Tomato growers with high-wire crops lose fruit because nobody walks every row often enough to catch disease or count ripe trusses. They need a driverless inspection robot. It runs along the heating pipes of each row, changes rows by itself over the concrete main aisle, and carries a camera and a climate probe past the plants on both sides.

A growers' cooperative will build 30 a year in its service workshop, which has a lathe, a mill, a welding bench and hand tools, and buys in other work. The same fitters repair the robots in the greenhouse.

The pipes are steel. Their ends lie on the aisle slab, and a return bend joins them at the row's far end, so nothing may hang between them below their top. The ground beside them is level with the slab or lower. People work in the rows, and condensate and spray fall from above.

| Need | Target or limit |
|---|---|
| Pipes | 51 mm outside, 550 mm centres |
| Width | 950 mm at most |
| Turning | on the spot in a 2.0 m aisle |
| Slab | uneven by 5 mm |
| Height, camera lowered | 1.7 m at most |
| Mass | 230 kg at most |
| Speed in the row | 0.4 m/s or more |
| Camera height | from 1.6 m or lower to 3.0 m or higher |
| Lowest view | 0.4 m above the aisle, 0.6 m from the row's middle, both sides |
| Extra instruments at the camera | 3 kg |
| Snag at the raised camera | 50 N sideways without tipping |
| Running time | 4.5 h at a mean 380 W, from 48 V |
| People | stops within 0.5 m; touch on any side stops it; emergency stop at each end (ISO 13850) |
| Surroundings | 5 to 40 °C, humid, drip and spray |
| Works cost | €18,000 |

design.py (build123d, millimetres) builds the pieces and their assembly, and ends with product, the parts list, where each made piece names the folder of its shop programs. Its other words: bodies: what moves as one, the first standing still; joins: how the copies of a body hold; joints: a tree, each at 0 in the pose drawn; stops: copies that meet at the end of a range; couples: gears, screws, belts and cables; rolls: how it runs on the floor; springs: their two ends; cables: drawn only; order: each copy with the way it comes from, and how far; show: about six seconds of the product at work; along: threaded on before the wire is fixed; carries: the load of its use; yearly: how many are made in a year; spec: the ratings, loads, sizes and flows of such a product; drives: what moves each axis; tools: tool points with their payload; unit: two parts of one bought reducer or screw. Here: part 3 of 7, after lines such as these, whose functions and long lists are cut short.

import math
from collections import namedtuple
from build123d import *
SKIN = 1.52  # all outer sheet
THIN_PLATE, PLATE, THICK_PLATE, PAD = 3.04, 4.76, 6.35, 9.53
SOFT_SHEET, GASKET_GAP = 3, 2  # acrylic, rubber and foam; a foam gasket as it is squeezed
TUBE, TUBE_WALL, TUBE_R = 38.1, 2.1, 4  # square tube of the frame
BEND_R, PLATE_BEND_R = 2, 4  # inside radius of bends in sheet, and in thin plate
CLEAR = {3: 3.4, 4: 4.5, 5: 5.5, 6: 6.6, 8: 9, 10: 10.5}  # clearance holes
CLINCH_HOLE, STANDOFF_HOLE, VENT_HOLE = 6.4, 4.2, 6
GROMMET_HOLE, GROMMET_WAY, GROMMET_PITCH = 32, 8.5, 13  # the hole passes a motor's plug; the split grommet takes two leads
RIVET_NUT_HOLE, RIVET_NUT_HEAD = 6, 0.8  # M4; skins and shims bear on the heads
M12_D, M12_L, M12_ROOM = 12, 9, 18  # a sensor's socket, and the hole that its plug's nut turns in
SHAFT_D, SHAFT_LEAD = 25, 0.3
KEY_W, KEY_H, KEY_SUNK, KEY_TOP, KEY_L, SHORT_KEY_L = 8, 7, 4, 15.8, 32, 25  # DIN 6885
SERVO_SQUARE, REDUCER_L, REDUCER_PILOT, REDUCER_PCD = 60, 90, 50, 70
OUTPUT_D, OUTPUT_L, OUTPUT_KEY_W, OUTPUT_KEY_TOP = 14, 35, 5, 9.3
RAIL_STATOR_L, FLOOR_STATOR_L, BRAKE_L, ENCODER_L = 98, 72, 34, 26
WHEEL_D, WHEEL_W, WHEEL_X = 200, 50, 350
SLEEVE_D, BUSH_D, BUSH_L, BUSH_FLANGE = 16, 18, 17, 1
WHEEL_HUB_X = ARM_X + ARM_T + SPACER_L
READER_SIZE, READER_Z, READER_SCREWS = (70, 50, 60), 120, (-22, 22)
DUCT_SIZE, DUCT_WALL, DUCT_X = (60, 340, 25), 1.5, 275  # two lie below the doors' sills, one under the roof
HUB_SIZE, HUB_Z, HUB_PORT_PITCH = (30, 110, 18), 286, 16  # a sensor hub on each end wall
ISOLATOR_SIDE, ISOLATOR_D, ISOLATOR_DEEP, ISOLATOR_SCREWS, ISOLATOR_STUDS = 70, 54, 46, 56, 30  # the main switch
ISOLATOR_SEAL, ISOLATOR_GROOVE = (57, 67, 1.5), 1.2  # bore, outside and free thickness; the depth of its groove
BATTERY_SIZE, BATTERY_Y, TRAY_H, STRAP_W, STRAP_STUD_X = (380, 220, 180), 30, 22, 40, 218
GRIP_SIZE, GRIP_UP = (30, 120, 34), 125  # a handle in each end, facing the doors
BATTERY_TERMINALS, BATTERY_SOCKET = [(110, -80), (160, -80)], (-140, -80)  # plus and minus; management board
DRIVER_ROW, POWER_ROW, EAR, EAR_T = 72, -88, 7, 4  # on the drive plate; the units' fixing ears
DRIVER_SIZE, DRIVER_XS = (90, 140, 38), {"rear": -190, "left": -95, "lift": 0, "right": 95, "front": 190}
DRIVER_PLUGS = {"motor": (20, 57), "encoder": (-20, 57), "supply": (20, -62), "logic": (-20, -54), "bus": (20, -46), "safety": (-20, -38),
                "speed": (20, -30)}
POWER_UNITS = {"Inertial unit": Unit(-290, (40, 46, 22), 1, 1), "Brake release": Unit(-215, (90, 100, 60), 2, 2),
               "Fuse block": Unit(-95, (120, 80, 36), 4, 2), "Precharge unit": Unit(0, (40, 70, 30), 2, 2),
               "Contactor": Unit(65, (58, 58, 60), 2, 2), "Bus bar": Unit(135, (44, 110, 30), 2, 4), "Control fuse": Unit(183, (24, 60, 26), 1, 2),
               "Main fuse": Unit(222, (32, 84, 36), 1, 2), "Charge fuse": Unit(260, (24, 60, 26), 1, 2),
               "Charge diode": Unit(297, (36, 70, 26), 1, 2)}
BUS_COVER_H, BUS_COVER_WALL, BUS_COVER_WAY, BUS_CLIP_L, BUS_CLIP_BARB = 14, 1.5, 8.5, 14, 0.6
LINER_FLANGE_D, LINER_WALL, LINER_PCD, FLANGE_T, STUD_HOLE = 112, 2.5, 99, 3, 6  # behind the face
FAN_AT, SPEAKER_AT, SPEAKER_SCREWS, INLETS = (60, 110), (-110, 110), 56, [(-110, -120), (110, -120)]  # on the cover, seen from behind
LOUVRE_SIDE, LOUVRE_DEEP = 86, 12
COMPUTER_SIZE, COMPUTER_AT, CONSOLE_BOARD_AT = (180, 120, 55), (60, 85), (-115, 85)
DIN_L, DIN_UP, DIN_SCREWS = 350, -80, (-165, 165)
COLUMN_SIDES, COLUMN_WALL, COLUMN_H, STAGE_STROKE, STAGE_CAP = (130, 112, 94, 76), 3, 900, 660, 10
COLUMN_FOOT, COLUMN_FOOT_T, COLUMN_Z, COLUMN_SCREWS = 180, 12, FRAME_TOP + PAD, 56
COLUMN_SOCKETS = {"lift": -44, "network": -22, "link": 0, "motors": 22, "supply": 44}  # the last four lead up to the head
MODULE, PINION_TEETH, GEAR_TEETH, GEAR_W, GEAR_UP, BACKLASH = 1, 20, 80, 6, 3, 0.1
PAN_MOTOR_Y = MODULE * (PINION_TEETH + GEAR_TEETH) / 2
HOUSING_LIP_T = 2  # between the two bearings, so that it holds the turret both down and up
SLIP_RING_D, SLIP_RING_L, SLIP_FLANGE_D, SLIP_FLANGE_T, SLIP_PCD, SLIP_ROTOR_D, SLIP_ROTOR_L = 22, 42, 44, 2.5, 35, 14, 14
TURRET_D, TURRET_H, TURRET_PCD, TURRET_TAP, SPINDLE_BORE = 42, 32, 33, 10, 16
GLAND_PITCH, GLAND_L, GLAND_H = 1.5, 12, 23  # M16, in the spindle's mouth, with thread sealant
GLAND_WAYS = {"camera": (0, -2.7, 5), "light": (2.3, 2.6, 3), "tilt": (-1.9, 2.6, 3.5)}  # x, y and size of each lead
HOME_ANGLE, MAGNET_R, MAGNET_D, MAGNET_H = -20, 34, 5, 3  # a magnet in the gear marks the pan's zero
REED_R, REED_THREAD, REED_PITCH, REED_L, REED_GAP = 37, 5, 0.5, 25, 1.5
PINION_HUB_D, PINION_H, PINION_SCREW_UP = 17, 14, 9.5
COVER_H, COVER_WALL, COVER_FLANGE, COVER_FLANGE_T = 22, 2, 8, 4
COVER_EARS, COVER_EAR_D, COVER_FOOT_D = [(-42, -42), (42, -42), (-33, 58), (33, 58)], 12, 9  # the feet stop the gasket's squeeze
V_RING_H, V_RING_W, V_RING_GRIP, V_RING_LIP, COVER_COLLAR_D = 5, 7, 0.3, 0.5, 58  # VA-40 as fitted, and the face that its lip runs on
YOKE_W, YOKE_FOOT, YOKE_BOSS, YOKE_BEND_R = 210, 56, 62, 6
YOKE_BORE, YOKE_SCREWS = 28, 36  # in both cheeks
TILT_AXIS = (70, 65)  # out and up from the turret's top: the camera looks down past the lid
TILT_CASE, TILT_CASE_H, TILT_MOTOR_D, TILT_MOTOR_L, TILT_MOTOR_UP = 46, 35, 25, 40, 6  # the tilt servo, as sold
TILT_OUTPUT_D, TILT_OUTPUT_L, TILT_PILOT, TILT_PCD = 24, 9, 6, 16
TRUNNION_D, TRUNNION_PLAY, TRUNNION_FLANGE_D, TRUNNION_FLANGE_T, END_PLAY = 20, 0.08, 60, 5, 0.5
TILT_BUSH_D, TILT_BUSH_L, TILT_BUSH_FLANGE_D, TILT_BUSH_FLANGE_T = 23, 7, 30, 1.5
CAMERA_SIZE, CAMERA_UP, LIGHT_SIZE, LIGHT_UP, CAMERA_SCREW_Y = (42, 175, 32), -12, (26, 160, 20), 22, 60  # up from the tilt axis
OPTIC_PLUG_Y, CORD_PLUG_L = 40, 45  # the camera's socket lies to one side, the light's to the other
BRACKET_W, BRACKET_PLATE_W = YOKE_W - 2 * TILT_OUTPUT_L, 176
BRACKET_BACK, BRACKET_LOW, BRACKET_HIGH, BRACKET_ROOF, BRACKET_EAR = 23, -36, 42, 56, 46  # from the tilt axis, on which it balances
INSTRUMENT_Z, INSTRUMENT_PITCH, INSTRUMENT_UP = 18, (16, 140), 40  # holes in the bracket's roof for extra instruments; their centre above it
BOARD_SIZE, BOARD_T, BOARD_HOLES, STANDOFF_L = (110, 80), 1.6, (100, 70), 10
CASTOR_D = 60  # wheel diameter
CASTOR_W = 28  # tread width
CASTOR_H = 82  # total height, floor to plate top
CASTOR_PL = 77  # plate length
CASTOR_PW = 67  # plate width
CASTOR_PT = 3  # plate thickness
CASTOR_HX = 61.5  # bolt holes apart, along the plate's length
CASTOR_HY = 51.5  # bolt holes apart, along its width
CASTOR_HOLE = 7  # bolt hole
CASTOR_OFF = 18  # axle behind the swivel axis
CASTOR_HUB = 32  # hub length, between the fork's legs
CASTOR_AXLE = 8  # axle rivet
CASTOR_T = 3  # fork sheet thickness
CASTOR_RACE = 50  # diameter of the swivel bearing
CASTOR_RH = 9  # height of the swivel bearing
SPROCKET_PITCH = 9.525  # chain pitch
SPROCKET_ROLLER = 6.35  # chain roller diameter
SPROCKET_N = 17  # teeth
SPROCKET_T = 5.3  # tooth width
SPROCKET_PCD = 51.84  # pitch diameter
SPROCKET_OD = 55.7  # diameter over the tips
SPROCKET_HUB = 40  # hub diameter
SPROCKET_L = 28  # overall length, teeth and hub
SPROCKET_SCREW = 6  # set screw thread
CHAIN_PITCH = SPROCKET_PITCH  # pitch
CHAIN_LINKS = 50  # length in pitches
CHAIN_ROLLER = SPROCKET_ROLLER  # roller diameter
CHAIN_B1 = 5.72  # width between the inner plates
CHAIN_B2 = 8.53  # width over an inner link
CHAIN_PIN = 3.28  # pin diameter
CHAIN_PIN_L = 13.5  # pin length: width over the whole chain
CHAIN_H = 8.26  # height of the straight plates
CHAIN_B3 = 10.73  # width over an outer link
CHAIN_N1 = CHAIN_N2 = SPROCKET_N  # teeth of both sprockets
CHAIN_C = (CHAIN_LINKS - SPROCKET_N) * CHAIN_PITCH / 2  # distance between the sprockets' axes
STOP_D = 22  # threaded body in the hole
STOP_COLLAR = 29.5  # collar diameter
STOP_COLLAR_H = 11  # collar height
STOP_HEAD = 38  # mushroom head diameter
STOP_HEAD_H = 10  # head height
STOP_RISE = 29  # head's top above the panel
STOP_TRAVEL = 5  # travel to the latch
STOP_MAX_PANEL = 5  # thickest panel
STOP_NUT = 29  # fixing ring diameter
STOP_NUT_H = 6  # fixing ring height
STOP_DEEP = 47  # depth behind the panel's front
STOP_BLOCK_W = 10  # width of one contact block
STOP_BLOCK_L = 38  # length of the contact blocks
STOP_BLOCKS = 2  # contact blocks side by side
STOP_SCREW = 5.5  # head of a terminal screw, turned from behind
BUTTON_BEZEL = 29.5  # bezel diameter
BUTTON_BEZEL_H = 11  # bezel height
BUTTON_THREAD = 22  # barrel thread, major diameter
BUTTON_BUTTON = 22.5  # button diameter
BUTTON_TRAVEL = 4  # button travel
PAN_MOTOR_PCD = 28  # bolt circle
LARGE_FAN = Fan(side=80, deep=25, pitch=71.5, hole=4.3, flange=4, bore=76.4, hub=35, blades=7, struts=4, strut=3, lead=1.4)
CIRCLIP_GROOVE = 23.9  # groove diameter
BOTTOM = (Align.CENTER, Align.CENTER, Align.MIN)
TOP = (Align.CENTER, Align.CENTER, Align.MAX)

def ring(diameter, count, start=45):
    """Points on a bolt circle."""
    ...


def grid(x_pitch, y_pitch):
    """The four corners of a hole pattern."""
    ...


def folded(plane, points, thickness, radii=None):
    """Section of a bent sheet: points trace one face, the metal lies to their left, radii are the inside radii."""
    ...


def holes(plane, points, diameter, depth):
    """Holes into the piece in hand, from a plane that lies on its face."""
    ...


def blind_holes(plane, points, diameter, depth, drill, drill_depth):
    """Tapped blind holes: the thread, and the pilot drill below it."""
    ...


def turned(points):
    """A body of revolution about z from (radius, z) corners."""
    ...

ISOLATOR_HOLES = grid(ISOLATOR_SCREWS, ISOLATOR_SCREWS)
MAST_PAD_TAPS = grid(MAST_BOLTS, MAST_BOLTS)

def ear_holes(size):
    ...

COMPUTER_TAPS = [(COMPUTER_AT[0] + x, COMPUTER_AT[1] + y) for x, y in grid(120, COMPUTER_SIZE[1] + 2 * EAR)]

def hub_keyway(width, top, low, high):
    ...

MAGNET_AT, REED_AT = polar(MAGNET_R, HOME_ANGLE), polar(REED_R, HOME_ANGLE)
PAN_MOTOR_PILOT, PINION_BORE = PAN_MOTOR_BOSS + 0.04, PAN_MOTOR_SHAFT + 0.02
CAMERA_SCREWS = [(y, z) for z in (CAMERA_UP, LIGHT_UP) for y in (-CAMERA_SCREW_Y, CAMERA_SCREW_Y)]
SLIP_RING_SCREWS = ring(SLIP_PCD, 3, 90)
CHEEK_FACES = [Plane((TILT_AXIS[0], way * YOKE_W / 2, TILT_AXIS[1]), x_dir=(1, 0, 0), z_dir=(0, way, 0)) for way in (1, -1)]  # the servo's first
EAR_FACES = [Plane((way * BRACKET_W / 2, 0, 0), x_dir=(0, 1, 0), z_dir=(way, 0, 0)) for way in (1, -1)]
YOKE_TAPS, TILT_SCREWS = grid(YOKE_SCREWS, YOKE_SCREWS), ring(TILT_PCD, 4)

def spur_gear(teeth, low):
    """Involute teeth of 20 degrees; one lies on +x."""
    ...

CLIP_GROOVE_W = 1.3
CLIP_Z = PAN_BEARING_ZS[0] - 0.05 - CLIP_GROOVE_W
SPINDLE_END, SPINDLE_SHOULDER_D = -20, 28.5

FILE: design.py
def make_pan_gear():
    bore, journal, groove, shoulder, turret = SPINDLE_BORE / 2, SHAFT_D / 2, CIRCLIP_GROOVE / 2, SPINDLE_SHOULDER_D / 2, TURRET_D / 2
    with BuildPart() as gear:
        extrude(spur_gear(GEAR_TEETH, GEAR_UP), amount=GEAR_W)
        add(turned([(0, SPINDLE_END), (journal - 0.5, SPINDLE_END), (journal, SPINDLE_END + 0.5), (journal, CLIP_Z), (groove, CLIP_Z),
                    (groove, CLIP_Z + CLIP_GROOVE_W), (journal, CLIP_Z + CLIP_GROOVE_W), (journal, 0), (shoulder, 0), (shoulder, GEAR_UP),
                    (turret, GEAR_UP), (turret, TURRET_H - 0.5), (turret - 0.5, TURRET_H), (0, TURRET_H)]))
        holes(Plane.XY.offset(TURRET_H), [(0, 0)], 2 * bore, TURRET_H - SPINDLE_END)
        blind_holes(Plane.XY.offset(TURRET_H), ring(TURRET_PCD, 4), 4, TURRET_TAP, 3.3, TURRET_TAP + 2)
        holes(Plane.XY.offset(GEAR_UP + GEAR_W), [MAGNET_AT], MAGNET_D + 0.1, GEAR_W)
    return gear.part


def make_pan_spacer():
    """Between the inner rings, as thick as the housing's lip: the spindle is pressed in without loading the balls."""
    bore, rim = SHAFT_D / 2 + 0.1, SPINDLE_SHOULDER_D / 2
    return turned([(bore, 0), (rim, 0), (rim, HOUSING_LIP_T), (bore, HOUSING_LIP_T)])


def make_pan_pinion():
    with BuildPart() as pinion:
        extrude(spur_gear(PINION_TEETH, 0), amount=GEAR_W)
        Cylinder(PINION_HUB_D / 2, PINION_H, align=BOTTOM)
        holes(Plane.XY.offset(PINION_H), [(0, 0)], PINION_BORE, PINION_H)
        holes(Plane.YZ.offset(PINION_HUB_D / 2), [(0, PINION_SCREW_UP)], 4, PINION_HUB_D / 2)
    return pinion.part


def cover_plan(grow):
    with BuildSketch() as plan:
        Circle(MODULE * GEAR_TEETH / 2 + 4 + grow)
        with Locations((0, PAN_MOTOR_Y / 2)):
            SlotCenterToCenter(PAN_MOTOR_Y, PAN_MOTOR_PCD + 10 + 2 * grow, rotation=90)
    return plan.sketch


def make_gear_cover():
    """From the lid's top. Its flange squeezes a gasket, and the turret's V-ring runs on its collar."""
    flange_top, collar_top = GASKET_GAP + COVER_FLANGE_T, TURRET_H - V_RING_W
    with BuildPart() as cover:
        extrude(Pos(0, 0, GASKET_GAP) * cover_plan(COVER_WALL), amount=COVER_H - GASKET_GAP)
        fillet(cover.edges().group_by(Axis.Z)[-1], 2)
        extrude(Pos(0, 0, GASKET_GAP) * cover_plan(COVER_FLANGE), amount=COVER_FLANGE_T)
        with BuildSketch(Plane.XY.offset(GASKET_GAP)):
            for x, y in COVER_EARS:
                SlotCenterPoint((0.85 * x, 0.85 * y), (x, y), COVER_EAR_D)
        extrude(amount=COVER_FLANGE_T)
        with Locations(*COVER_EARS):
            Cylinder(COVER_FOOT_D / 2, GASKET_GAP, align=BOTTOM)
        with Locations((0, 0, COVER_H)):
            Cylinder(COVER_COLLAR_D / 2, collar_top - COVER_H, align=BOTTOM)
        extrude(cover_plan(0), amount=COVER_H - COVER_WALL, mode=Mode.SUBTRACT)
        holes(Plane.XY.offset(collar_top), [(0, 0)], TURRET_D + 2, collar_top)
        holes(Plane.XY.offset(flange_top), COVER_EARS, CLEAR[4], flange_top)
    return cover.part


def make_gear_gasket():
    """Foam, drawn free: the gear cover squeezes it by a third."""
    with BuildPart() as frame:
        extrude(cover_plan(COVER_FLANGE), amount=SOFT_SHEET)
        extrude(cover_plan(0), amount=SOFT_SHEET, mode=Mode.SUBTRACT)
    return frame.part


def make_camera_yoke():
    """From the turret's top: a foot, and two like cheeks that reach out over the lid's edge."""
    (out, up), half, foot, boss = TILT_AXIS, YOKE_W / 2, YOKE_FOOT / 2, YOKE_BOSS / 2
    section = [(-half, up + boss), (-half, 0), (half, 0), (half, up + boss)]
    with BuildPart() as yoke:
        extrude(folded(Plane.YZ, section, PLATE, [YOKE_BEND_R] * 2), amount=out + boss, both=True)
        with BuildSketch(Plane.XZ) as outline:
            Polygon((-foot, 0), (foot, 0), (foot, up - boss), (out + boss, up - boss), (out + boss, up + boss), (out - boss, up + boss),
                    (-foot, up - boss), align=None)
            fillet(outline.vertices().filter_by_position(Axis.Y, up - boss, up + boss), 10)
        extrude(amount=half, both=True, mode=Mode.INTERSECT)
        holes(Plane.XY.offset(PLATE), ring(TURRET_PCD, 4), CLEAR[4], PLATE)
        holes(Plane.XY.offset(PLATE), [(0, 0)], SPINDLE_BORE + 0.5, PLATE)
        for face in CHEEK_FACES:
            holes(face, [(0, 0)], YOKE_BORE, PLATE)
            holes(face, YOKE_TAPS, 4, PLATE)
    return yoke.part


def make_camera_bracket():
    """From the tilt axis, which is x; the lenses look along +z. A back with two ears, and a roof that shades the lenses."""
    half, back, face = BRACKET_W / 2, -BRACKET_BACK - THIN_PLATE, Plane.XY.offset(-BRACKET_BACK)
    ears = [(-half, BRACKET_EAR / 2), (-half, back), (half, back), (half, BRACKET_EAR / 2)]
    roof = [(BRACKET_LOW, back), (BRACKET_HIGH, back), (BRACKET_HIGH, BRACKET_ROOF - BRACKET_BACK)]
    with BuildPart() as bracket:
        extrude(folded(Plane.XZ, ears, THIN_PLATE, [PLATE_BEND_R] * 2), amount=BRACKET_EAR / 2, both=True)
        fillet(bracket.edges().filter_by(Axis.X).group_by(Axis.Z)[-1], 16)
        extrude(folded(Plane.YZ, roof, THIN_PLATE, [PLATE_BEND_R]), amount=BRACKET_PLATE_W / 2, both=True)
        holes(face, CAMERA_SCREWS, CLEAR[4], THIN_PLATE)
        holes(Plane.ZX.offset(BRACKET_HIGH), [(INSTRUMENT_Z + z, x) for z, x in grid(*INSTRUMENT_PITCH)], CLEAR[4], THIN_PLATE)
        holes(face, [(-OPTIC_PLUG_Y, CAMERA_UP), (OPTIC_PLUG_Y, LIGHT_UP)], M12_ROOM, THIN_PLATE)
        holes(EAR_FACES[0], [(0, 0)], TILT_PILOT, THIN_PLATE)
        holes(EAR_FACES[0], TILT_SCREWS, CLEAR[3], THIN_PLATE)
        holes(EAR_FACES[1], [(0, 0)], TILT_BUSH_D, THIN_PLATE)
    return bracket.part


TRUNNION_SHOULDER = TILT_OUTPUT_L - TILT_BUSH_FLANGE_T - END_PLAY
TRUNNION_L = TRUNNION_SHOULDER + TILT_BUSH_L + 2 * END_PLAY

def make_trunnion():
    """From the face that lies on the yoke's cheek."""
    journal, spigot, rim = (TRUNNION_D - TRUNNION_PLAY) / 2, YOKE_BORE / 2 - 0.15, TRUNNION_FLANGE_D / 2
    with BuildPart() as trunnion:
        add(turned([(0, -TRUNNION_L), (journal - 0.5, -TRUNNION_L), (journal, 0.5 - TRUNNION_L), (journal, -TRUNNION_SHOULDER),
                    (spigot - 0.5, -TRUNNION_SHOULDER), (spigot, 0.5 - TRUNNION_SHOULDER), (spigot, 0), (rim, 0), (rim, TRUNNION_FLANGE_T - 0.5),
                    (rim - 0.5, TRUNNION_FLANGE_T), (0, TRUNNION_FLANGE_T)]))
        holes(Plane.XY.offset(TRUNNION_FLANGE_T), YOKE_TAPS, CLEAR[4], TRUNNION_FLANGE_T)
    return trunnion.part


def make_node_board():
    with BuildPart() as board:
        Box(*BOARD_SIZE, BOARD_T, align=BOTTOM)
        holes(Plane.XY.offset(BOARD_T), grid(*BOARD_HOLES), 3.2, BOARD_T)
    return board.part


# ---- Bought drives. A gearmotor's flange face is z = 0, and its shaft points to +z.
def servo_section(z):
    with BuildSketch(Plane.XY.offset(z)) as section:
        Rectangle(SERVO_SQUARE, SERVO_SQUARE)
        chamfer(section.vertices(), 8)
    return section.sketch


def make_reducer_case():
    with BuildPart() as case:
        for z, length in ((0, 10), (24 - REDUCER_L, 24)):
            with BuildSketch(Plane.XY.offset(z)):
                RectangleRounded(SERVO_SQUARE, SERVO_SQUARE, 4)
            extrude(amount=-length)
        Cylinder(SERVO_SQUARE / 2 - 0.5, REDUCER_L, align=TOP)
        Cylinder(REDUCER_PILOT / 2, 5, align=BOTTOM)
        holes(Plane.XY, ring(REDUCER_PCD, 4), 5, 10)
        add(turned([(0, 5), (0, -REDUCER_L), (7.03, -REDUCER_L), (7.03, -58), (23, -58), (23, -14), (8.53, -14), (8.53, 5)]), mode=Mode.SUBTRACT)
    return case.part


def make_reducer_output():
    with BuildPart() as output:
        add(turned([(0, -44), (7.3, -44), (7.3, -56), (22, -56), (22, -14.1), (8.5, -14.1), (8.5, 5), (OUTPUT_D / 2, 5),
                    (OUTPUT_D / 2, OUTPUT_L - 0.5), (OUTPUT_D / 2 - 0.5, OUTPUT_L), (0, OUTPUT_L)]))
        with BuildSketch(Plane.YZ.offset(OUTPUT_KEY_TOP - 0.3)):
            with Locations((0, 21)):
                SlotOverall(22, OUTPUT_KEY_W, rotation=90)
        extrude(amount=-5)
    return output.part


def make_servo_stator(length):
    with BuildPart() as stator:
        extrude(servo_section(-REDUCER_L), amount=-length)
        with Locations((0, SERVO_SQUARE / 2 + 7, -REDUCER_L - length + 16)):
            Box(20, 14, 22)  # plug for the phases and the brake
        end = -REDUCER_L - length
        add(turned([(0, -REDUCER_L), (0, end), (7.03, end), (7.03, end + 10), (16.5, end + 10), (16.5, -REDUCER_L - 12), (7.03, -REDUCER_L - 12),
                    (7.03, -REDUCER_L)]), mode=Mode.SUBTRACT)
    return stator.part


def make_servo_rotor(length):
    end = -REDUCER_L - length
    return turned([(0, -45), (0, end - BRAKE_L - 8), (7, end - BRAKE_L - 8), (7, end + 10.1), (16, end + 10.1), (16, -REDUCER_L - 12.1),
                   (7, -REDUCER_L - 12.1), (7, -45)])


def make_servo_brake():
    with BuildPart() as brake:
        extrude(servo_section(0), amount=-BRAKE_L)
        chamfer(brake.edges().group_by(Axis.Z)[-1], 0.6)
        holes(Plane.XY, [(0, 0)], 14.4, BRAKE_L)
    return brake.part


def make_servo_encoder():
    with BuildPart() as encoder:
        extrude(servo_section(0), amount=-ENCODER_L)
        fillet(encoder.edges().group_by(Axis.Z)[0], 3)
        with Locations((0, SERVO_SQUARE / 2 + 6, -12)):
            Box(16, 12, 16)  # plug
        holes(Plane.XY, [(0, 0)], 36, 12)
    return encoder.part


def make_wheel_centre():
    mid, rim, bore = WHEEL_X - WHEEL_HUB_X, WHEEL_D / 2 - 14, SHAFT_D / 2 + 0.01
    low, high = mid - WHEEL_W / 2, mid + WHEEL_W / 2
    with BuildPart() as centre:
        add(turned([(bore, 0), (24, 0), (26, mid - 4), (rim - 7, mid - 4), (rim - 5, low), (rim, low), (rim, high), (rim - 5, high),
                    (rim - 7, mid + 4), (25, mid + 4), (24, WHEEL_W), (bore, WHEEL_W)]))
        hub_keyway(KEY_W, KEY_TOP, 0, WHEEL_W)
        holes(Plane.XY.offset(high), ring(106, 6), 30, WHEEL_W)
    return centre.part


def make_wheel_tyre():
    with BuildPart() as tyre:
        with BuildSketch(Plane.XZ) as section:
            with Locations((WHEEL_D / 2 - 7, WHEEL_X - WHEEL_HUB_X)):
                Rectangle(14, WHEEL_W)
            fillet(section.vertices().group_by(Axis.X)[-1], 5)
        revolve(axis=Axis.Z)
    return tyre.part


def make_bearing_inner(shoulder, width, bore=SHAFT_D):
    return turned([(bore / 2, 0), (shoulder / 2, 0), (shoulder / 2, width), (bore / 2, width)])


def make_bearing_outer(shoulder, outside, width, bore=SHAFT_D):
    inner, rim, land = shoulder / 2 + 0.05, outside / 2, outside / 2 - 0.15 * (outside - bore)
    return turned([(inner, 0.3), (land, 0.3), (land, 0), (rim, 0), (rim, width), (land, width), (land, width - 0.3), (inner, width - 0.3)])


def make_pivot_bush():
    bore, body = SLEEVE_D / 2 + 0.02, BUSH_D / 2
    return turned([(bore, BUSH_FLANGE - BUSH_L), (body - 0.4, BUSH_FLANGE - BUSH_L), (body, BUSH_FLANGE - BUSH_L + 0.8), (body, 0), (12, 0),
                   (12, BUSH_FLANGE), (bore, BUSH_FLANGE)])


def make_tilt_bush():
    """From the face of its flange that lies on the bracket's ear."""
    bore, body, rim, end = TRUNNION_D / 2, TILT_BUSH_D / 2, TILT_BUSH_FLANGE_D / 2, TILT_BUSH_FLANGE_T - TILT_BUSH_L
    return turned([(bore, end), (body - 0.4, end), (body, end + 0.8), (body, 0), (rim, 0), (rim, TILT_BUSH_FLANGE_T), (bore, TILT_BUSH_FLANGE_T)])


TILT_SOCKET = Plane((-TILT_CASE / 2 - TILT_MOTOR_L, -TILT_MOTOR_UP, TILT_CASE_H / 2), x_dir=(0, 1, 0), z_dir=(-1, 0, 0))


def make_tilt_servo():
    """From the face that lies on the yoke's cheek; the output points to -z."""
    with BuildPart() as case:
        with BuildSketch():
            RectangleRounded(TILT_CASE, TILT_CASE, 4)
        extrude(amount=TILT_CASE_H)
        chamfer(case.edges().group_by(Axis.Z)[-1], 0.8)
        Cylinder(YOKE_BORE / 2 - 0.15, 3, align=TOP)  # pilot
        with Locations(TILT_SOCKET):
            Cylinder(TILT_MOTOR_D / 2, TILT_MOTOR_L, align=TOP)
            Cylinder(M12_D / 2, M12_L, align=BOTTOM)
        holes(Plane.XY.offset(TILT_CASE_H), YOKE_TAPS, CLEAR[4], TILT_CASE_H)
        holes(Plane.XY.offset(10), [(0, 0)], TILT_OUTPUT_D + 0.1, 13)
    return case.part


def make_tilt_output():
    rim, pilot, end = TILT_OUTPUT_D / 2, TILT_PILOT / 2 - 0.02, -TILT_OUTPUT_L - 2
    with BuildPart() as output:
        add(turned([(0, end), (pilot - 0.4, end), (pilot, end + 0.4), (pilot, -TILT_OUTPUT_L), (rim, -TILT_OUTPUT_L), (rim, 9.9), (0, 9.9)]))
        holes(Plane.XY.offset(-TILT_OUTPUT_L).reverse(), TILT_SCREWS, 3, 7)
    return output.part


def make_v_ring():
    """From the face that its lip runs on. It is drawn a little into the turret, which stretches it, and into that face."""
    bore, rim = TURRET_D / 2 - V_RING_GRIP, TURRET_D / 2 + V_RING_H
    return turned([(bore, 2.5), (bore + 1, 2), (rim - 0.6, -V_RING_LIP), (rim, 0.2), (bore + 2.2, 2.7), (rim - 1, 3), (rim - 1.5, V_RING_W),
                   (bore, V_RING_W)])


def make_cable_bush():
    """It couples the slip ring's rotor to the spindle."""
    body = SPINDLE_BORE / 2
    ribs = [corner for z in (-8, -5.5) for corner in ((body - 0.4, z - 1), (body, z), (body - 0.4, z))]
    return turned([(body - 1, -9), *ribs, (body - 0.4, 0), (body + 2.5, 0), (body + 2.5, 1), (body - 0.5, 1), (body - 1, 0.5)])


def make_slip_ring():
    """From the face of its flange."""
    with BuildPart() as stator:
        Cylinder(SLIP_RING_D / 2, SLIP_RING_L, align=TOP)
        Cylinder(SLIP_FLANGE_D / 2, SLIP_FLANGE_T, align=TOP)
        holes(Plane.XY, SLIP_RING_SCREWS, CLEAR[4], SLIP_FLANGE_T)
        holes(Plane.XY, [(0, 0)], SLIP_ROTOR_D + 0.1, SLIP_RING_L - 4)
    return stator.part


def make_slip_ring_rotor():
    radius, low = SLIP_ROTOR_D / 2, 4.1 - SLIP_RING_L
    return turned([(0, low), (radius, low), (radius, SLIP_ROTOR_L - 0.5), (radius - 0.5, SLIP_ROTOR_L), (0, SLIP_ROTOR_L)])


def make_cable_gland():
    with BuildPart() as gland:
        add(turned([*shank(SPINDLE_BORE, GLAND_L), (SPINDLE_BORE / 2, 6), (9, 6), (9, GLAND_H - 4), (6.5, GLAND_H), (0, GLAND_H)]))
        hexagon(19, 0, 4.5)
        hexagon(19, 6, 15)
        for x, y, lead in GLAND_WAYS.values():
            holes(Plane.XY.offset(GLAND_H), [(x, y)], lead + 0.2, GLAND_H + GLAND_L)
    return gland.part


def make_cord_plug():
    """From the mouth of its coupling nut; the lead leaves along +z."""
    bore = M12_D / 2
    return turned([(bore, 0), (7.5, 0), (7.5, 12), (6.5, 12), (6.5, 14), (8, 14), (8, CORD_PLUG_L - 10), (5.5, CORD_PLUG_L), (0, CORD_PLUG_L),
                   (0, M12_L - 1), (bore, M12_L - 1)])


def column_square(side, low, high, mode=Mode.ADD):
    with BuildSketch(Plane.XY.offset(low)) as square:
        RectangleRounded(side, side, 12 - (COLUMN_SIDES[0] - side) / 8)
    extrude(square.sketch, amount=high - low, mode=mode)


def make_column_section(number):
    """Section 0 stands on the foot. Each of the others has a wiper cap and two slide pads; the upper pad meets the collar of the section outside it."""
    side, top = COLUMN_SIDES[number], COLUMN_H - (3 - number) * STAGE_CAP
    with BuildPart() as section:
        if number:
            outer, pad_top = COLUMN_SIDES[number - 1], top - STAGE_CAP - 20 - STAGE_STROKE
            column_square(side, 70, top)
            column_square(outer, top - STAGE_CAP, top)
            for low in (70, pad_top - 20):
                column_square(outer - 2 * COLUMN_WALL - 0.3, low, low + 20)
        else:
            Box(COLUMN_FOOT, COLUMN_FOOT, COLUMN_FOOT_T, align=BOTTOM)
            fillet(section.edges().filter_by(Axis.Z), 8)
            holes(Plane.XY.offset(COLUMN_FOOT_T), MAST_PAD_TAPS, CLEAR[8], COLUMN_FOOT_T)
            column_square(side, 0, top)
            with Locations(*[Plane.XZ.offset(side / 2).location * Pos(x, 40) for x in COLUMN_SOCKETS.values()]):
                Cylinder(9, 16, align=BOTTOM)  # sockets for its own drive and for the head
        column_square(side - 2 * COLUMN_WALL, 64, top - 20, Mode.SUBTRACT)
        if number < 3:
            column_square(COLUMN_SIDES[number + 1] + 0.3, top - 20, top, Mode.SUBTRACT)
        else:
            holes(Plane.XY.offset(top), grid(COLUMN_SCREWS, COLUMN_SCREWS), 6, 14)
            with Locations((0, 0, top)):
                Cylinder(12, 14, align=BOTTOM)  # socket at the end of the coiled cable
    return section.part


# ---- Bought electrics
def make_battery():
    with BuildPart() as battery:
        Box(*BATTERY_SIZE, align=BOTTOM)
        fillet(battery.edges().filter_by(Axis.Z), 8)
        chamfer(battery.edges().group_by(Axis.Z)[-1], 3)
        with Locations(*[(*terminal, BATTERY_SIZE[2]) for terminal in BATTERY_TERMINALS]):
            Cylinder(9, 10, align=BOTTOM)  # M8 terminals
        with Locations((*BATTERY_SOCKET, BATTERY_SIZE[2])):
            Box(24, 16, 8, align=BOTTOM)  # socket of the management board
        deep, wide, high = GRIP_SIZE
        with Locations((0, 0, GRIP_UP)), GridLocations(BATTERY_SIZE[0] - deep, 0, 2, 1):
            Box(deep, wide, high, mode=Mode.SUBTRACT)
        with Locations((0, 0, GRIP_UP)), GridLocations(BATTERY_SIZE[0] - deep - 10, 0, 2, 1):
            Box(deep - 10, wide, high, align=BOTTOM, mode=Mode.SUBTRACT)  # the fingers hook behind a lip
    return battery.part


def eared_box(size, screw=4):
    with BuildPart() as box:
        Box(*size, align=BOTTOM)
        fillet(box.edges().filter_by(Axis.Z), 3)
        Box(min(size[0] - 6, 40), size[1] + 4 * EAR, EAR_T, align=BOTTOM)
        holes(Plane.XY.offset(EAR_T), ear_holes(size), CLEAR[screw], EAR_T)
    return box.part


def make_driver():
    """Servo driver or lift driver."""
    high = DRIVER_SIZE[2]
    with BuildPart() as driver:
        add(eared_box(DRIVER_SIZE))
        with Locations((0, 10, high)), GridLocations(9, 0, 9, 1):
            Box(5, 66, 6, align=TOP, mode=Mode.SUBTRACT)  # fins
        with Locations(*[(*place, high) for place in DRIVER_PLUGS.values()]):
            Box(32, 12, 10, align=BOTTOM)  # plugs
    return driver.part


def terminals(unit):
    """From the front left, row by row."""
    return [((column + 0.5) * unit.size[0] / unit.across - unit.size[0] / 2, (row + 0.5) * unit.size[1] / unit.along - unit.size[1] / 2)
            for row in range(unit.along) for column in range(unit.across)]


def make_power_unit(name):
    """A case with studs or plugs on top."""
    unit = POWER_UNITS[name]
    with BuildPart() as case:
        add(eared_box(unit.size))
        with Locations(*[(*place, unit.size[2]) for place in terminals(unit)]):
            Cylinder(5, 8, align=BOTTOM)
    return case.part


def make_bus_bar():
    wide, _, high = POWER_UNITS["Bus bar"].size
    with BuildPart() as bar:
        add(make_power_unit("Bus bar"))
        with Locations((0, 0, high - BUS_CLIP_L + 3)), GridLocations(wide, 0, 2, 1):
            Box(2, BUS_CLIP_L + 1, 4, align=TOP, mode=Mode.SUBTRACT)  # the cover's clips catch here
    return bar.part


def make_bus_cover():
    """From the top of the bus bar. Each pole has a chamber of its own, and each lead a way in."""
    unit, wall = POWER_UNITS["Bus bar"], BUS_COVER_WALL
    wide, long, _ = unit.size
    side, catch = wide / 2, 3 - BUS_CLIP_L
    with BuildPart() as cover:
        Box(wide + 2 * wall, long, BUS_COVER_H, align=BOTTOM)
        with GridLocations((wide + wall) / 2, 0, 2, 1):
            Box((wide - wall) / 2, long - 2 * wall, BUS_COVER_H - wall, align=BOTTOM, mode=Mode.SUBTRACT)
        with BuildSketch(Plane.XZ):
            Polygon((side, 0), (side, catch), (side - BUS_CLIP_BARB, catch), (side, -BUS_CLIP_L), (side + wall, -BUS_CLIP_L), (side + wall, 0),
                    align=None)
            mirror(about=Plane.YZ)
        extrude(amount=BUS_CLIP_L / 2, both=True)
        holes(Plane.XY.offset(BUS_COVER_H), terminals(unit), BUS_COVER_WAY, wall)
    return cover.part


def make_sensor_hub():
    with BuildPart() as hub:
        add(eared_box(HUB_SIZE, 5))
        with Locations((0, 0, HUB_SIZE[2])), GridLocations(0, HUB_PORT_PITCH, 1, 6):
            Cylinder(M12_D / 2, M12_L, align=BOTTOM)  # sockets: the bus in and out, and four sensors
    return hub.part


def make_computer():
    wide, long, high = COMPUTER_SIZE
    with BuildPart() as computer:
        Box(wide, long, high, align=BOTTOM)
        Box(wide - 30, long + 4 * EAR, 3, align=BOTTOM)
        holes(Plane.XY.offset(3), [(x - COMPUTER_AT[0], y - COMPUTER_AT[1]) for x, y in COMPUTER_TAPS], CLEAR[4], 3)
        with Locations((0, 0, high)), GridLocations(10, 0, 17, 1):
            Box(6, long, 10, align=TOP, mode=Mode.SUBTRACT)  # fins
        with Locations((wide / 2, 0, 24)), GridLocations(0, 22, 1, 5):
            Box(16, 15, 13, mode=Mode.SUBTRACT)  # sockets
    return computer.part


def make_mounting_rail():
    """TS 35 x 7.5 to EN 60715."""
    with BuildPart() as rail:
        extrude(folded(Plane.YZ, [(-17.5, 6.5), (-13.5, 6.5), (-13.5, 0), (13.5, 0), (13.5, 6.5), (17.5, 6.5)], 1, [0.8] * 4), amount=DIN_L / 2,
                both=True)
        holes(Plane.XY.offset(1), [(x, 0) for x in DIN_SCREWS], CLEAR[4], 1)
    return rail.part


def make_rail_unit(size):
    """A case that clips on the mounting rail, with a row of terminals above and below."""
    wide, long, high = size
    with BuildPart() as unit:
        with Locations((0, 0, 4.5)):
            Box(wide, long, high, align=BOTTOM)
            Box(wide, 33.8, 3, align=BOTTOM, mode=Mode.SUBTRACT)
        with Locations((0, 0, 6.5)):
            Box(wide, 35, 1, align=BOTTOM, mode=Mode.SUBTRACT)
        with Locations((0, 0, 4.5 + high)), GridLocations(0, long, 1, 2):
            Box(wide, 24, 14, align=TOP, mode=Mode.SUBTRACT)
    return unit.part


def make_cable_duct():
    """With its lid on."""
    wide, long, high = DUCT_SIZE
    with BuildPart() as duct:
        Box(*DUCT_SIZE, align=BOTTOM)
        with Locations((0, 0, high / 2)):
            Box(wide - 2 * DUCT_WALL, long, high - 2 * DUCT_WALL, mode=Mode.SUBTRACT)
            with GridLocations(0, 20, 1, long // 20 - 1):
                Box(wide, 6, high - 10, mode=Mode.SUBTRACT)
    return duct.part


def make_home_magnet():
    with BuildPart() as magnet:
        Cylinder(MAGNET_D / 2, MAGNET_H, align=BOTTOM)
    return magnet.part


def make_home_switch():
    with BuildPart() as switch:
        Cylinder(REED_THREAD / 2, REED_L, align=TOP)
        chamfer(switch.edges(), 0.3)
    return switch.part


def make_code_reader():
    """From the middle of its back, with the lens towards -y."""
    wide, deep, high = READER_SIZE
    with BuildPart() as reader:
        Box(wide, high, deep, align=BOTTOM)
        fillet(reader.edges().filter_by(Axis.Y), 4)
        holes(Plane.XY.reverse(), [(x, 0) for x in READER_SCREWS], 4, 8)
        holes(Plane.XZ.offset(high / 2), [(0, deep / 2)], 34, 3)
    return reader.part


def make_speaker():
    with BuildPart() as speaker:
        with BuildSketch():
            RectangleRounded(66, 66, 5)
        extrude(amount=3)
        add(turned([(0, 3), (30, 3), (18, 18), (23, 18), (23, 32), (0, 32)]))
        Cone(28, 9, 12, align=BOTTOM, mode=Mode.SUBTRACT)
        holes(Plane.XY.offset(3), grid(SPEAKER_SCREWS, SPEAKER_SCREWS), CLEAR[4], 3)
    return speaker.part


def make_louvre():
    """From its back. The slats slope down and out; the filter mat behind them is left off."""
    corners, front = grid(LARGE_FAN.pitch, LARGE_FAN.pitch), Plane.XY.offset(LOUVRE_DEEP)
    with BuildPart() as louvre:
        with BuildSketch():
            RectangleRounded(LOUVRE_SIDE, LOUVRE_SIDE, 5)
        extrude(amount=LOUVRE_DEEP)
        with Locations((0, 0, LOUVRE_DEEP / 2)), GridLocations(0, 10, 1, 6):
            Box(58, 5.5, 2 * LOUVRE_DEEP, rotation=(45, 0, 0), mode=Mode.SUBTRACT)
        holes(front, corners, 9, LOUVRE_DEEP - FLANGE_T)
        holes(front, corners, CLEAR[4], LOUVRE_DEEP)
    return louvre.part


def make_main_switch():
    with BuildPart() as switch:
        with BuildSketch():
            RectangleRounded(ISOLATOR_SIDE, ISOLATOR_SIDE, 7)
        extrude(amount=EAR_T)
        holes(Plane.XY.offset(EAR_T), ISOLATOR_HOLES, CLEAR[5], EAR_T)
        holes(Plane.XY.reverse(), [(0, 0)], ISOLATOR_SEAL[1] + 1, ISOLATOR_GROOVE)
        add(turned([(0, -ISOLATOR_DEEP), (ISOLATOR_D / 2, -ISOLATOR_DEEP), (ISOLATOR_D / 2, 10), (20, 16), (0, 16)]))
        with BuildSketch(Plane.XY.offset(16)):
            SlotOverall(52, 14, rotation=90)
        extrude(amount=16)
        with Locations((0, 0, -ISOLATOR_DEEP)), GridLocations(ISOLATOR_STUDS, 0, 2, 1):
            Cylinder(4, 18, align=TOP)  # M8 studs
    return switch.part


def make_charge_socket():
    return turned([(0, -32), (11, -32), (11, 0), (18, 0), (18, 4), (15, 4), (15, 17), (13, 19), (0, 19)])


def make_aerial():
    with BuildPart() as aerial:
        Cylinder(26, 20, align=BOTTOM)
        fillet(aerial.edges().group_by(Axis.Z)[-1], 12)
        Cylinder(8, 14, align=TOP)
    return aerial.part


def make_climate_sensor():
    """A probe that hangs in the free air under the head."""
    with BuildPart() as sensor:
        add(turned([(0, -70), (7, -70), (9, -68), (9, -8), (12, -6), (12, 0), (8, 0), (8, 14), (0, 14)]))
        with Locations((0, 0, -54)), PolarLocations(9, 6):
            Box(3, 3, 22, mode=Mode.SUBTRACT)  # windows of the filter cap
        Cylinder(M12_D / 2, 14 + M12_L, align=BOTTOM)  # socket
    return sensor.part


def make_optic_case(size, socket_x):
    """Camera or light bar, from the middle of its back; it looks along +z."""
    deep, long, high = size
    with BuildPart() as case:
        with BuildSketch():
            RectangleRounded(long, high, high / 2 - 4)
        extrude(amount=deep)
        add(make_optic_window(size), mode=Mode.SUBTRACT)
        with Locations((socket_x, 0)):
            Cylinder(M12_D / 2, M12_L, align=TOP)
        holes(Plane.XY.reverse(), [(-CAMERA_SCREW_Y, 0), (CAMERA_SCREW_Y, 0)], 4, 8)
    return case.part


def make_optic_window(size):
    deep, long, high = size
    with BuildPart() as window:
        with BuildSketch(Plane.XY.offset(deep)):
            SlotOverall(long - 10, high - 8)
        extrude(amount=-3)
        with Locations((-CAMERA_SCREW_Y, 0, deep), (CAMERA_SCREW_Y, 0, deep)):
            Cylinder(high / 2 - 6, 1.5, align=BOTTOM)
    return window.part


# ---- Fasteners
CAP_HEADS = {4: (7, 3), 5: (8.5, 4), 6: (10, 5), 8: (13, 6), 10: (16, 8)}  # head diameter, key
BUTTON_HEADS = {3: (5.7, 1.65, 2), 4: (7.6, 2.2, 2.5), 5: (9.5, 2.75, 3), 6: (10.5, 3.3, 4)}  # head diameter, height, key
NUTS = {3: (5.5, 2.4), 4: (7, 3.2), 5: (8, 4.7), 10: (16, 8.4)}  # across flats, height


def hexagon(flats, low, high, mode=Mode.ADD):
    with BuildSketch(Plane.XY.offset(low)) as outline:
        RegularPolygon(flats / 2, 6, major_radius=False)
    extrude(outline.sketch, amount=high - low, mode=mode)


def shank(d, length):
    return [(0, -length), (d / 2 - 0.4, -length), (d / 2, 0.4 - length), (d / 2, 0)]


def make_cap_screw(d, length):
    head, key = CAP_HEADS[d]
    with BuildPart() as screw:
        add(turned([*shank(d, length), (head / 2, 0), (head / 2, 0.9 * d), (head / 2 - 0.1 * d, d), (0, d)]))
        hexagon(key, 0.45 * d, d, Mode.SUBTRACT)
    return screw.part


def make_button_screw(d, length):
    head, high, key = BUTTON_HEADS[d]
    with BuildPart() as screw:
        with BuildSketch(Plane.XZ):
            with BuildLine():
                Polyline((0.7 * key, high), (0, high), *shank(d, length), (head / 2, 0), (head / 2, 0.15 * high))
                RadiusArc((head / 2, 0.15 * high), (0.7 * key, high), -0.6 * head)
            make_face()
        revolve(axis=Axis.Z)
        hexagon(key, 0.35 * high, high, Mode.SUBTRACT)
    return screw.part


def make_hexagon_bolt(d, length):
    with BuildPart() as bolt:
        add(turned([*shank(d, length), (0, 0)]))
        hexagon(NUTS[d][0], 0, 0.64 * d)
    return bolt.part


def make_set_screw(d, length):
    with BuildPart() as screw:
        add(turned([*shank(d, length), (0, 0)]))
        hexagon(d / 2, -d / 2, 0, Mode.SUBTRACT)
    return screw.part


def make_nut(d, flats=None, high=None, insert=0.0, flange_d=0.0):
    flats, high = flats or NUTS[d][0], high or NUTS[d][1]
    with BuildPart() as nut:
        hexagon(flats, 0, high)
        if insert:
            Cylinder(0.46 * flats, high + insert, align=BOTTOM)
        if flange_d:
            Cylinder(flange_d / 2, 0.2 * d, align=BOTTOM)
        Cylinder(d / 2, 3 * high, mode=Mode.SUBTRACT)
    return nut.part


def make_washer(bore, outside, thickness):
    return turned([(bore / 2, 0), (outside / 2, 0), (outside / 2, thickness), (bore / 2, thickness)])


def make_clinch_nut():
    return turned([(2.5, -0.9), (CLINCH_HOLE / 2, -0.9), (CLINCH_HOLE / 2, 0), (4.35, 0), (4.35, 2), (2.5, 2)])


def make_rivet_nut():
    """Swollen to its hole; the fold behind the wall is left off."""
    body = RIVET_NUT_HOLE / 2
    return turned([(2, -10), (body - 0.4, -10), (body, -9.6), (body, 0), (4.5, 0), (4.5, RIVET_NUT_HEAD), (2.35, RIVET_NUT_HEAD), (2.35, -5.5),
                   (2, -5.5)])


def make_clinch_stud(d, length):
    return turned([(0, 0), (d / 2, 0), (d / 2, length - 0.6), (d / 2 - 0.6, length), (0, length)])


def make_weld_stud(d, length):
    return turned([(0, 0), (d / 2 + 0.75, 0), (d / 2 + 0.75, 1), (d / 2, 1), (d / 2, length), (0, length)])


def make_key(length):
    with BuildPart() as key:
        with BuildSketch():
            SlotOverall(length, KEY_W)
        extrude(amount=KEY_H)
    return key.part


def make_grommet():
    """It opens along a slit to go round leads that have their plugs on. Its inner flange is drawn as a bead."""
    hole, top, high = GROMMET_HOLE / 2, Plane.XY.offset(2), SKIN + 4
    with BuildPart() as grommet:
        add(turned([(0, -SKIN - 2), (hole, -SKIN - 2), (hole + 0.5, -SKIN - 0.3), (hole, -SKIN), (hole, 0), (hole + 3, 0), (hole + 3, 2), (0, 2)]))
        holes(top, [(-GROMMET_PITCH / 2, 0), (GROMMET_PITCH / 2, 0)], GROMMET_WAY, high)
        with Locations((-GROMMET_PITCH / 2, 0, 2)):
            Box(GROMMET_HOLE, 0.1, high, align=(Align.MIN, Align.CENTER, Align.MAX), mode=Mode.SUBTRACT)
    return grommet.part


def make_tube_plug():
    """From the tube's end; four ribs grip the bore."""
    def slab(inset, low, high, mode=Mode.ADD):
        with BuildSketch(Plane.XY.offset(low)) as section:
            RectangleRounded(TUBE - 2 * inset, TUBE - 2 * inset, max(TUBE_R - inset, 0.5))
        extrude(section.sketch, amount=high - low, mode=mode)

    with BuildPart() as plug:
        slab(0, 0, 4)
        slab(TUBE_WALL + 1.2, -13, 0)
        for low in (-3, -6, -9, -12):
            slab(TUBE_WALL, low, low + 0.9)
        slab(TUBE_WALL + 2.8, -13, 0, Mode.SUBTRACT)
    return plug.part


# ---- Catalogue units
def make_castor_plate():
    with BuildPart() as plate:
        with Locations((0, 0, -CASTOR_PT / 2)):
            Box(CASTOR_PL, CASTOR_PW, CASTOR_PT)
        fillet(plate.edges().filter_by(Axis.Z), 2.5 * CASTOR_PT)
        with GridLocations(CASTOR_HX, CASTOR_HY, 2, 2):
            Hole(CASTOR_HOLE / 2)
        with Locations((0, 0, -CASTOR_PT)):  # upper ball race
            Cone(0.36 * CASTOR_RACE, 0.46 * CASTOR_RACE, 0.45 * CASTOR_RH, rotation=(180, 0, 0), align=BOTTOM)
        floor = CASTOR_PT + CASTOR_RH + CASTOR_T
        Cylinder(CASTOR_AXLE / 2 + 1, floor + 0.2, align=TOP)  # king pin, riveted under the fork
        with Locations((0, 0, -floor - 0.2)):
            Cone(0.8 * CASTOR_AXLE + 1, 0.6 * CASTOR_AXLE, 0.3 * CASTOR_AXLE, rotation=(180, 0, 0), align=BOTTOM)
        Cylinder(0.8 * CASTOR_AXLE, CASTOR_PT, mode=Mode.SUBTRACT)  # the pin's head lies sunk in the plate
    return plate.part


def make_castor_fork():
    top, axle = -CASTOR_PT - CASTOR_RH, CASTOR_D / 2 - CASTOR_H
    with BuildPart() as fork:
        with BuildSketch(Plane.YZ):  # bent sheet: a crown and two legs
            with Locations((0, top - CASTOR_H)):
                RectangleRounded(CASTOR_HUB + 2 * CASTOR_T, 2 * CASTOR_H, 2.5 * CASTOR_T)
                RectangleRounded(CASTOR_HUB, 2 * CASTOR_H - 2 * CASTOR_T, 1.5 * CASTOR_T, mode=Mode.SUBTRACT)
        extrude(amount=2 * CASTOR_D, both=True)
        with BuildSketch(Plane.XZ):  # outline from the side
            with Locations((-CASTOR_OFF, axle)):
                Circle(1.3 * CASTOR_AXLE)
            with Locations((0, top - CASTOR_RH / 2)):
                Rectangle(CASTOR_RACE, CASTOR_RH)
            make_hull()
        extrude(amount=CASTOR_D, both=True, mode=Mode.INTERSECT)
        with Locations((0, 0, top)):  # lower ball race
            Cone(CASTOR_RACE / 2, 0.46 * CASTOR_RACE, 0.5 * CASTOR_RH, align=BOTTOM)
        with Locations((0, 0, top)):
            Cylinder(CASTOR_AXLE / 2 + 1.1, 3 * CASTOR_RH, mode=Mode.SUBTRACT)
        with Locations(Location((-CASTOR_OFF, 0, axle), (90, 0, 0))):
            Cylinder(CASTOR_AXLE / 2, CASTOR_HUB + 2 * CASTOR_T)
        for side in (-1, 1):  # the rivet's heads
            with BuildSketch(Plane((-CASTOR_OFF, side * (CASTOR_HUB / 2 + CASTOR_T), axle), (1, 0, 0), (0, side, 0))):
                Circle(0.8 * CASTOR_AXLE)
            extrude(amount=0.15 * CASTOR_AXLE)
    return fork.part


def make_castor_wheel():
    with BuildPart() as wheel:
        with Locations(Location((-CASTOR_OFF, 0, CASTOR_D / 2 - CASTOR_H), (90, 0, 0))):
            Cylinder(CASTOR_D / 2, CASTOR_W)
        fillet(wheel.edges().filter_by(GeomType.CIRCLE), 0.16 * CASTOR_W)
        for side in (-1, 1):
            with Locations(Location((-CASTOR_OFF, side * CASTOR_W / 2, CASTOR_D / 2 - CASTOR_H), (90, 0, 0))):
                Cylinder(0.38 * CASTOR_D, 0.06 * CASTOR_W, mode=Mode.SUBTRACT)  # the rim lies in from the tread
                Cylinder(0.33 * CASTOR_D, 0.6 * CASTOR_W, mode=Mode.SUBTRACT)
        with Locations(Location((-CASTOR_OFF, 0, CASTOR_D / 2 - CASTOR_H), (90, 0, 0))):
            Cylinder(0.9 * CASTOR_AXLE + 2, CASTOR_HUB - 0.4)
            Cylinder(CASTOR_AXLE / 2 + 0.1, 2 * CASTOR_HUB, mode=Mode.SUBTRACT)
    return wheel.part

def make_sprocket(bore, key, key_top):
    seat, flank = 0.505 * SPROCKET_ROLLER, 0.12 * SPROCKET_ROLLER * (SPROCKET_N + 2)  # radii of a roller's seat and of the tooth's flank
    t = math.radians(70 - 45 / SPROCKET_N)  # half the angle that the seat spans
    side = 0.13 * SPROCKET_PITCH  # the teeth narrow to the tips by this on each face
    root = SPROCKET_OD / 2 - 0.5 * SPROCKET_PITCH
    p = SPROCKET_PCD / 2
    end = (p - seat * math.cos(t), seat * math.sin(t))  # where seat and flank meet
    mid, (fx, fy) = p - seat, (p - (seat + flank) * math.cos(t), (seat + flank) * math.sin(t))  # seat's floor; flank's centre
    far = math.hypot(fx, fy)
    r = min(SPROCKET_OD / 2 + 0.3, far + 0.98 * flank)
    turn = math.atan2(fy, fx) - math.acos((far ** 2 + r ** 2 - flank ** 2) / (2 * far * r))
    tip = (r * math.cos(turn), r * math.sin(turn))  # where the flank leaves the tips' circle
    a = (math.atan2(end[1] - fy, end[0] - fx) + math.atan2(tip[1] - fy, tip[0] - fx)) / 2
    on = (fx + flank * math.cos(a), fy + flank * math.sin(a))
    with BuildPart() as sprocket:
        with BuildSketch(Plane.XZ):
            with BuildLine():  # half the section
                Polyline((0, -SPROCKET_T / 2), (root, -SPROCKET_T / 2), (SPROCKET_OD / 2, side - SPROCKET_T / 2),
                         (SPROCKET_OD / 2, SPROCKET_T / 2 - side), (root, SPROCKET_T / 2), (SPROCKET_HUB / 2, SPROCKET_T / 2),
                         (SPROCKET_HUB / 2, SPROCKET_L - SPROCKET_T / 2), (0, SPROCKET_L - SPROCKET_T / 2), close=True)
            make_face()
        revolve(axis=Axis.Z)
        with BuildSketch(mode=Mode.PRIVATE) as gap:
            with BuildLine():  # between two teeth
                ThreePointArc(end, (mid, 0), (end[0], -end[1]))
                ThreePointArc((end[0], -end[1]), (on[0], -on[1]), (tip[0], -tip[1]))
                Polyline((tip[0], -tip[1]), (r + 1, -tip[1]), (r + 1, tip[1]), tip)
                ThreePointArc(tip, on, end)
            make_face()
        with BuildSketch(Plane.XY.offset(-SPROCKET_T / 2)):
            with PolarLocations(0, SPROCKET_N):
                add(gap.sketch)
        extrude(amount=SPROCKET_T, mode=Mode.SUBTRACT)
        Cylinder(bore / 2, 3 * SPROCKET_L, mode=Mode.SUBTRACT)
        with Locations((key_top / 2, 0, 0)):
            Box(key_top, key, 3 * SPROCKET_L, mode=Mode.SUBTRACT)
        with Locations(Location((SPROCKET_HUB / 4, 0, SPROCKET_L / 2), (0, 90, 0)), Location((0, SPROCKET_HUB / 4, SPROCKET_L / 2), (90, 0, 0))):
            Cylinder(SPROCKET_SCREW / 2, SPROCKET_HUB / 2 + 1, mode=Mode.SUBTRACT)  # set screws, one on the key
    return sprocket.part


def chain_places():
    """Where each link's middle lies: the pins step by one pitch, clockwise from the top of sprocket 1."""
    r1, r2 = [CHAIN_PITCH / 2 / math.sin(math.pi / n) for n in (CHAIN_N1, CHAIN_N2)]
    a = math.asin((r1 - r2) / CHAIN_C)
    run, wrap2 = CHAIN_C * math.cos(a) / CHAIN_PITCH, CHAIN_N2 * (0.5 - a / math.pi)  # in pitches
    pins = []
    for s in range(CHAIN_LINKS):
        if s < run:  # upper run
            pins.append(Vector(r1 * math.sin(a), r1 * math.cos(a)) + Vector(math.cos(a), -math.sin(a)) * s * CHAIN_PITCH)
        elif s < run + wrap2:  # round sprocket 2
            pins.append(Vector(CHAIN_C, 0) + Vector(0, r2).rotate(Axis.Z, -math.degrees(a) - (s - run) * 360 / CHAIN_N2))
        elif s < 2 * run + wrap2:  # lower run
            pins.append(Vector(CHAIN_C + r2 * math.sin(a), -r2 * math.cos(a)) - Vector(math.cos(a), math.sin(a)) * (s - run - wrap2) * CHAIN_PITCH)
        else:  # round sprocket 1
            pins.append(Vector(0, -r1).rotate(Axis.Z, math.degrees(a) - (s - 2 * run - wrap2) * 360 / CHAIN_N1))
    return [Location((p + q) / 2, (0, 0, math.degrees(math.atan2(q.Y - p.Y, q.X - p.X)))) for p, q in zip(pins, pins[1:] + pins[:1])]


def link_plate(z, thickness):
    with BuildSketch(Plane.XY.offset(z - thickness / 2)) as plate:
        SlotCenterToCenter(CHAIN_PITCH, CHAIN_H)
    extrude(plate.sketch, amount=thickness)


def chain_link(width, between, pin):
    thickness = (width - between) / 2
    with BuildPart() as link:
        for way in (-1, 1):
            link_plate(way * (width - thickness) / 2, thickness)
        with GridLocations(CHAIN_PITCH, 0, 2, 1):
            Cylinder(*pin)
    return link.part


def make_chain():
    inner = chain_link(CHAIN_B2, CHAIN_B1, (CHAIN_ROLLER / 2, CHAIN_B1))
    outer = chain_link(CHAIN_B3, CHAIN_B2 + 0.2, (CHAIN_PIN / 2, CHAIN_PIN_L))
    with BuildPart() as chain:
        add([place * (outer if k % 2 else inner) for k, place in enumerate(chain_places())])
    return chain.part


def make_stop_body():
    with BuildPart() as body:
        Cylinder(STOP_COLLAR / 2, STOP_COLLAR_H, align=BOTTOM)
        fillet(body.edges().group_by(Axis.Z)[-1], 1.2)
        Cylinder(STOP_D / 2, STOP_MAX_PANEL + STOP_NUT_H + 2, rotation=(180, 0, 0), align=BOTTOM)
        with Locations((0, 0, STOP_COLLAR_H)):
            Cylinder(0.41 * STOP_D + 0.15, 2 * STOP_TRAVEL + 2, mode=Mode.SUBTRACT)  # the head's stem slides here
    return body.part


def make_stop_head():
    with BuildPart() as head:
        with Locations((0, 0, STOP_RISE - STOP_HEAD_H / 2)):
            Cylinder(STOP_HEAD / 2, STOP_HEAD_H)
        fillet(head.edges().group_by(Axis.Z)[-1], 0.3 * STOP_HEAD_H)
        fillet(head.edges().group_by(Axis.Z)[0], 1.5)
        with Locations((0, 0, STOP_COLLAR_H - 0.8)):
            Cylinder(0.41 * STOP_D, STOP_RISE - STOP_COLLAR_H - 2, align=BOTTOM)
    return head.part


def make_stop_nut():
    with BuildPart() as nut:
        with Locations((0, 0, -SKIN - STOP_NUT_H / 2)):
            Cylinder(STOP_NUT / 2, STOP_NUT_H)
            with PolarLocations(STOP_NUT / 2, 12):
                Cylinder(0.05 * STOP_NUT, STOP_NUT_H, mode=Mode.SUBTRACT)
            Cylinder(STOP_D / 2, STOP_NUT_H, mode=Mode.SUBTRACT)
    return nut.part


def make_stop_contacts():
    top = -STOP_MAX_PANEL - STOP_NUT_H - 2
    with BuildPart() as contacts:
        with Locations((0, 0, top - 3)):
            Box(STOP_COLLAR, STOP_COLLAR, 6)  # coupling on the body's end
        fillet(contacts.edges().filter_by(Axis.Z), 2)
        with Locations((0, 0, (top - 6 - STOP_DEEP) / 2)):
            with GridLocations(STOP_BLOCK_W, 0, STOP_BLOCKS, 1):
                Box(STOP_BLOCK_W - 0.3, STOP_BLOCK_L, STOP_DEEP + top - 6)
        with GridLocations(STOP_BLOCK_W, STOP_BLOCK_L, STOP_BLOCKS, 2):
            with Locations((0, 0, 8 - STOP_DEEP)):
                Box(4.5, 12, 4.5, mode=Mode.SUBTRACT)  # the wire goes in at the block's end
        with GridLocations(STOP_BLOCK_W, STOP_BLOCK_L - 10, STOP_BLOCKS, 2):
            with Locations((0, 0, -STOP_DEEP)):
                Cylinder(STOP_SCREW / 2 + 0.5, 6, mode=Mode.SUBTRACT)
            with Locations((0, 0, 2.2 - STOP_DEEP)):
                Cylinder(STOP_SCREW / 2, 2.4)  # terminal screw, sunk
            with Locations((0, 0, 1 - STOP_DEEP)):
                Box(STOP_SCREW, 1, 1.6, mode=Mode.SUBTRACT)
    return contacts.part


def make_button_barrel():
    with BuildPart() as body:
        with Locations((0, 0, BUTTON_BEZEL_H / 2)):
            Cylinder(BUTTON_BEZEL / 2, BUTTON_BEZEL_H)
        chamfer(body.edges().sort_by(Axis.Z)[-1], 2.2)
        with Locations((0, 0, -9)):
            Cylinder(BUTTON_THREAD / 2, 18)
        with Locations((0, 0, 1)):
            Cylinder(BUTTON_BUTTON / 2 + 0.15, 20, align=BOTTOM, mode=Mode.SUBTRACT)
        with Locations((0, BUTTON_THREAD / 2, -0.6)):
            Box(3, 2.4, 1.2)  # key for the notch in the panel
    return body.part


def make_button_cap():
    with BuildPart() as button:
        with Locations((0, 0, 1.2 + BUTTON_TRAVEL)):
            Cylinder(BUTTON_BUTTON / 2, BUTTON_BEZEL_H - 1.2 - BUTTON_TRAVEL, align=BOTTOM)
        fillet(button.edges().sort_by(Axis.Z)[-1], 0.8)
    return button.part
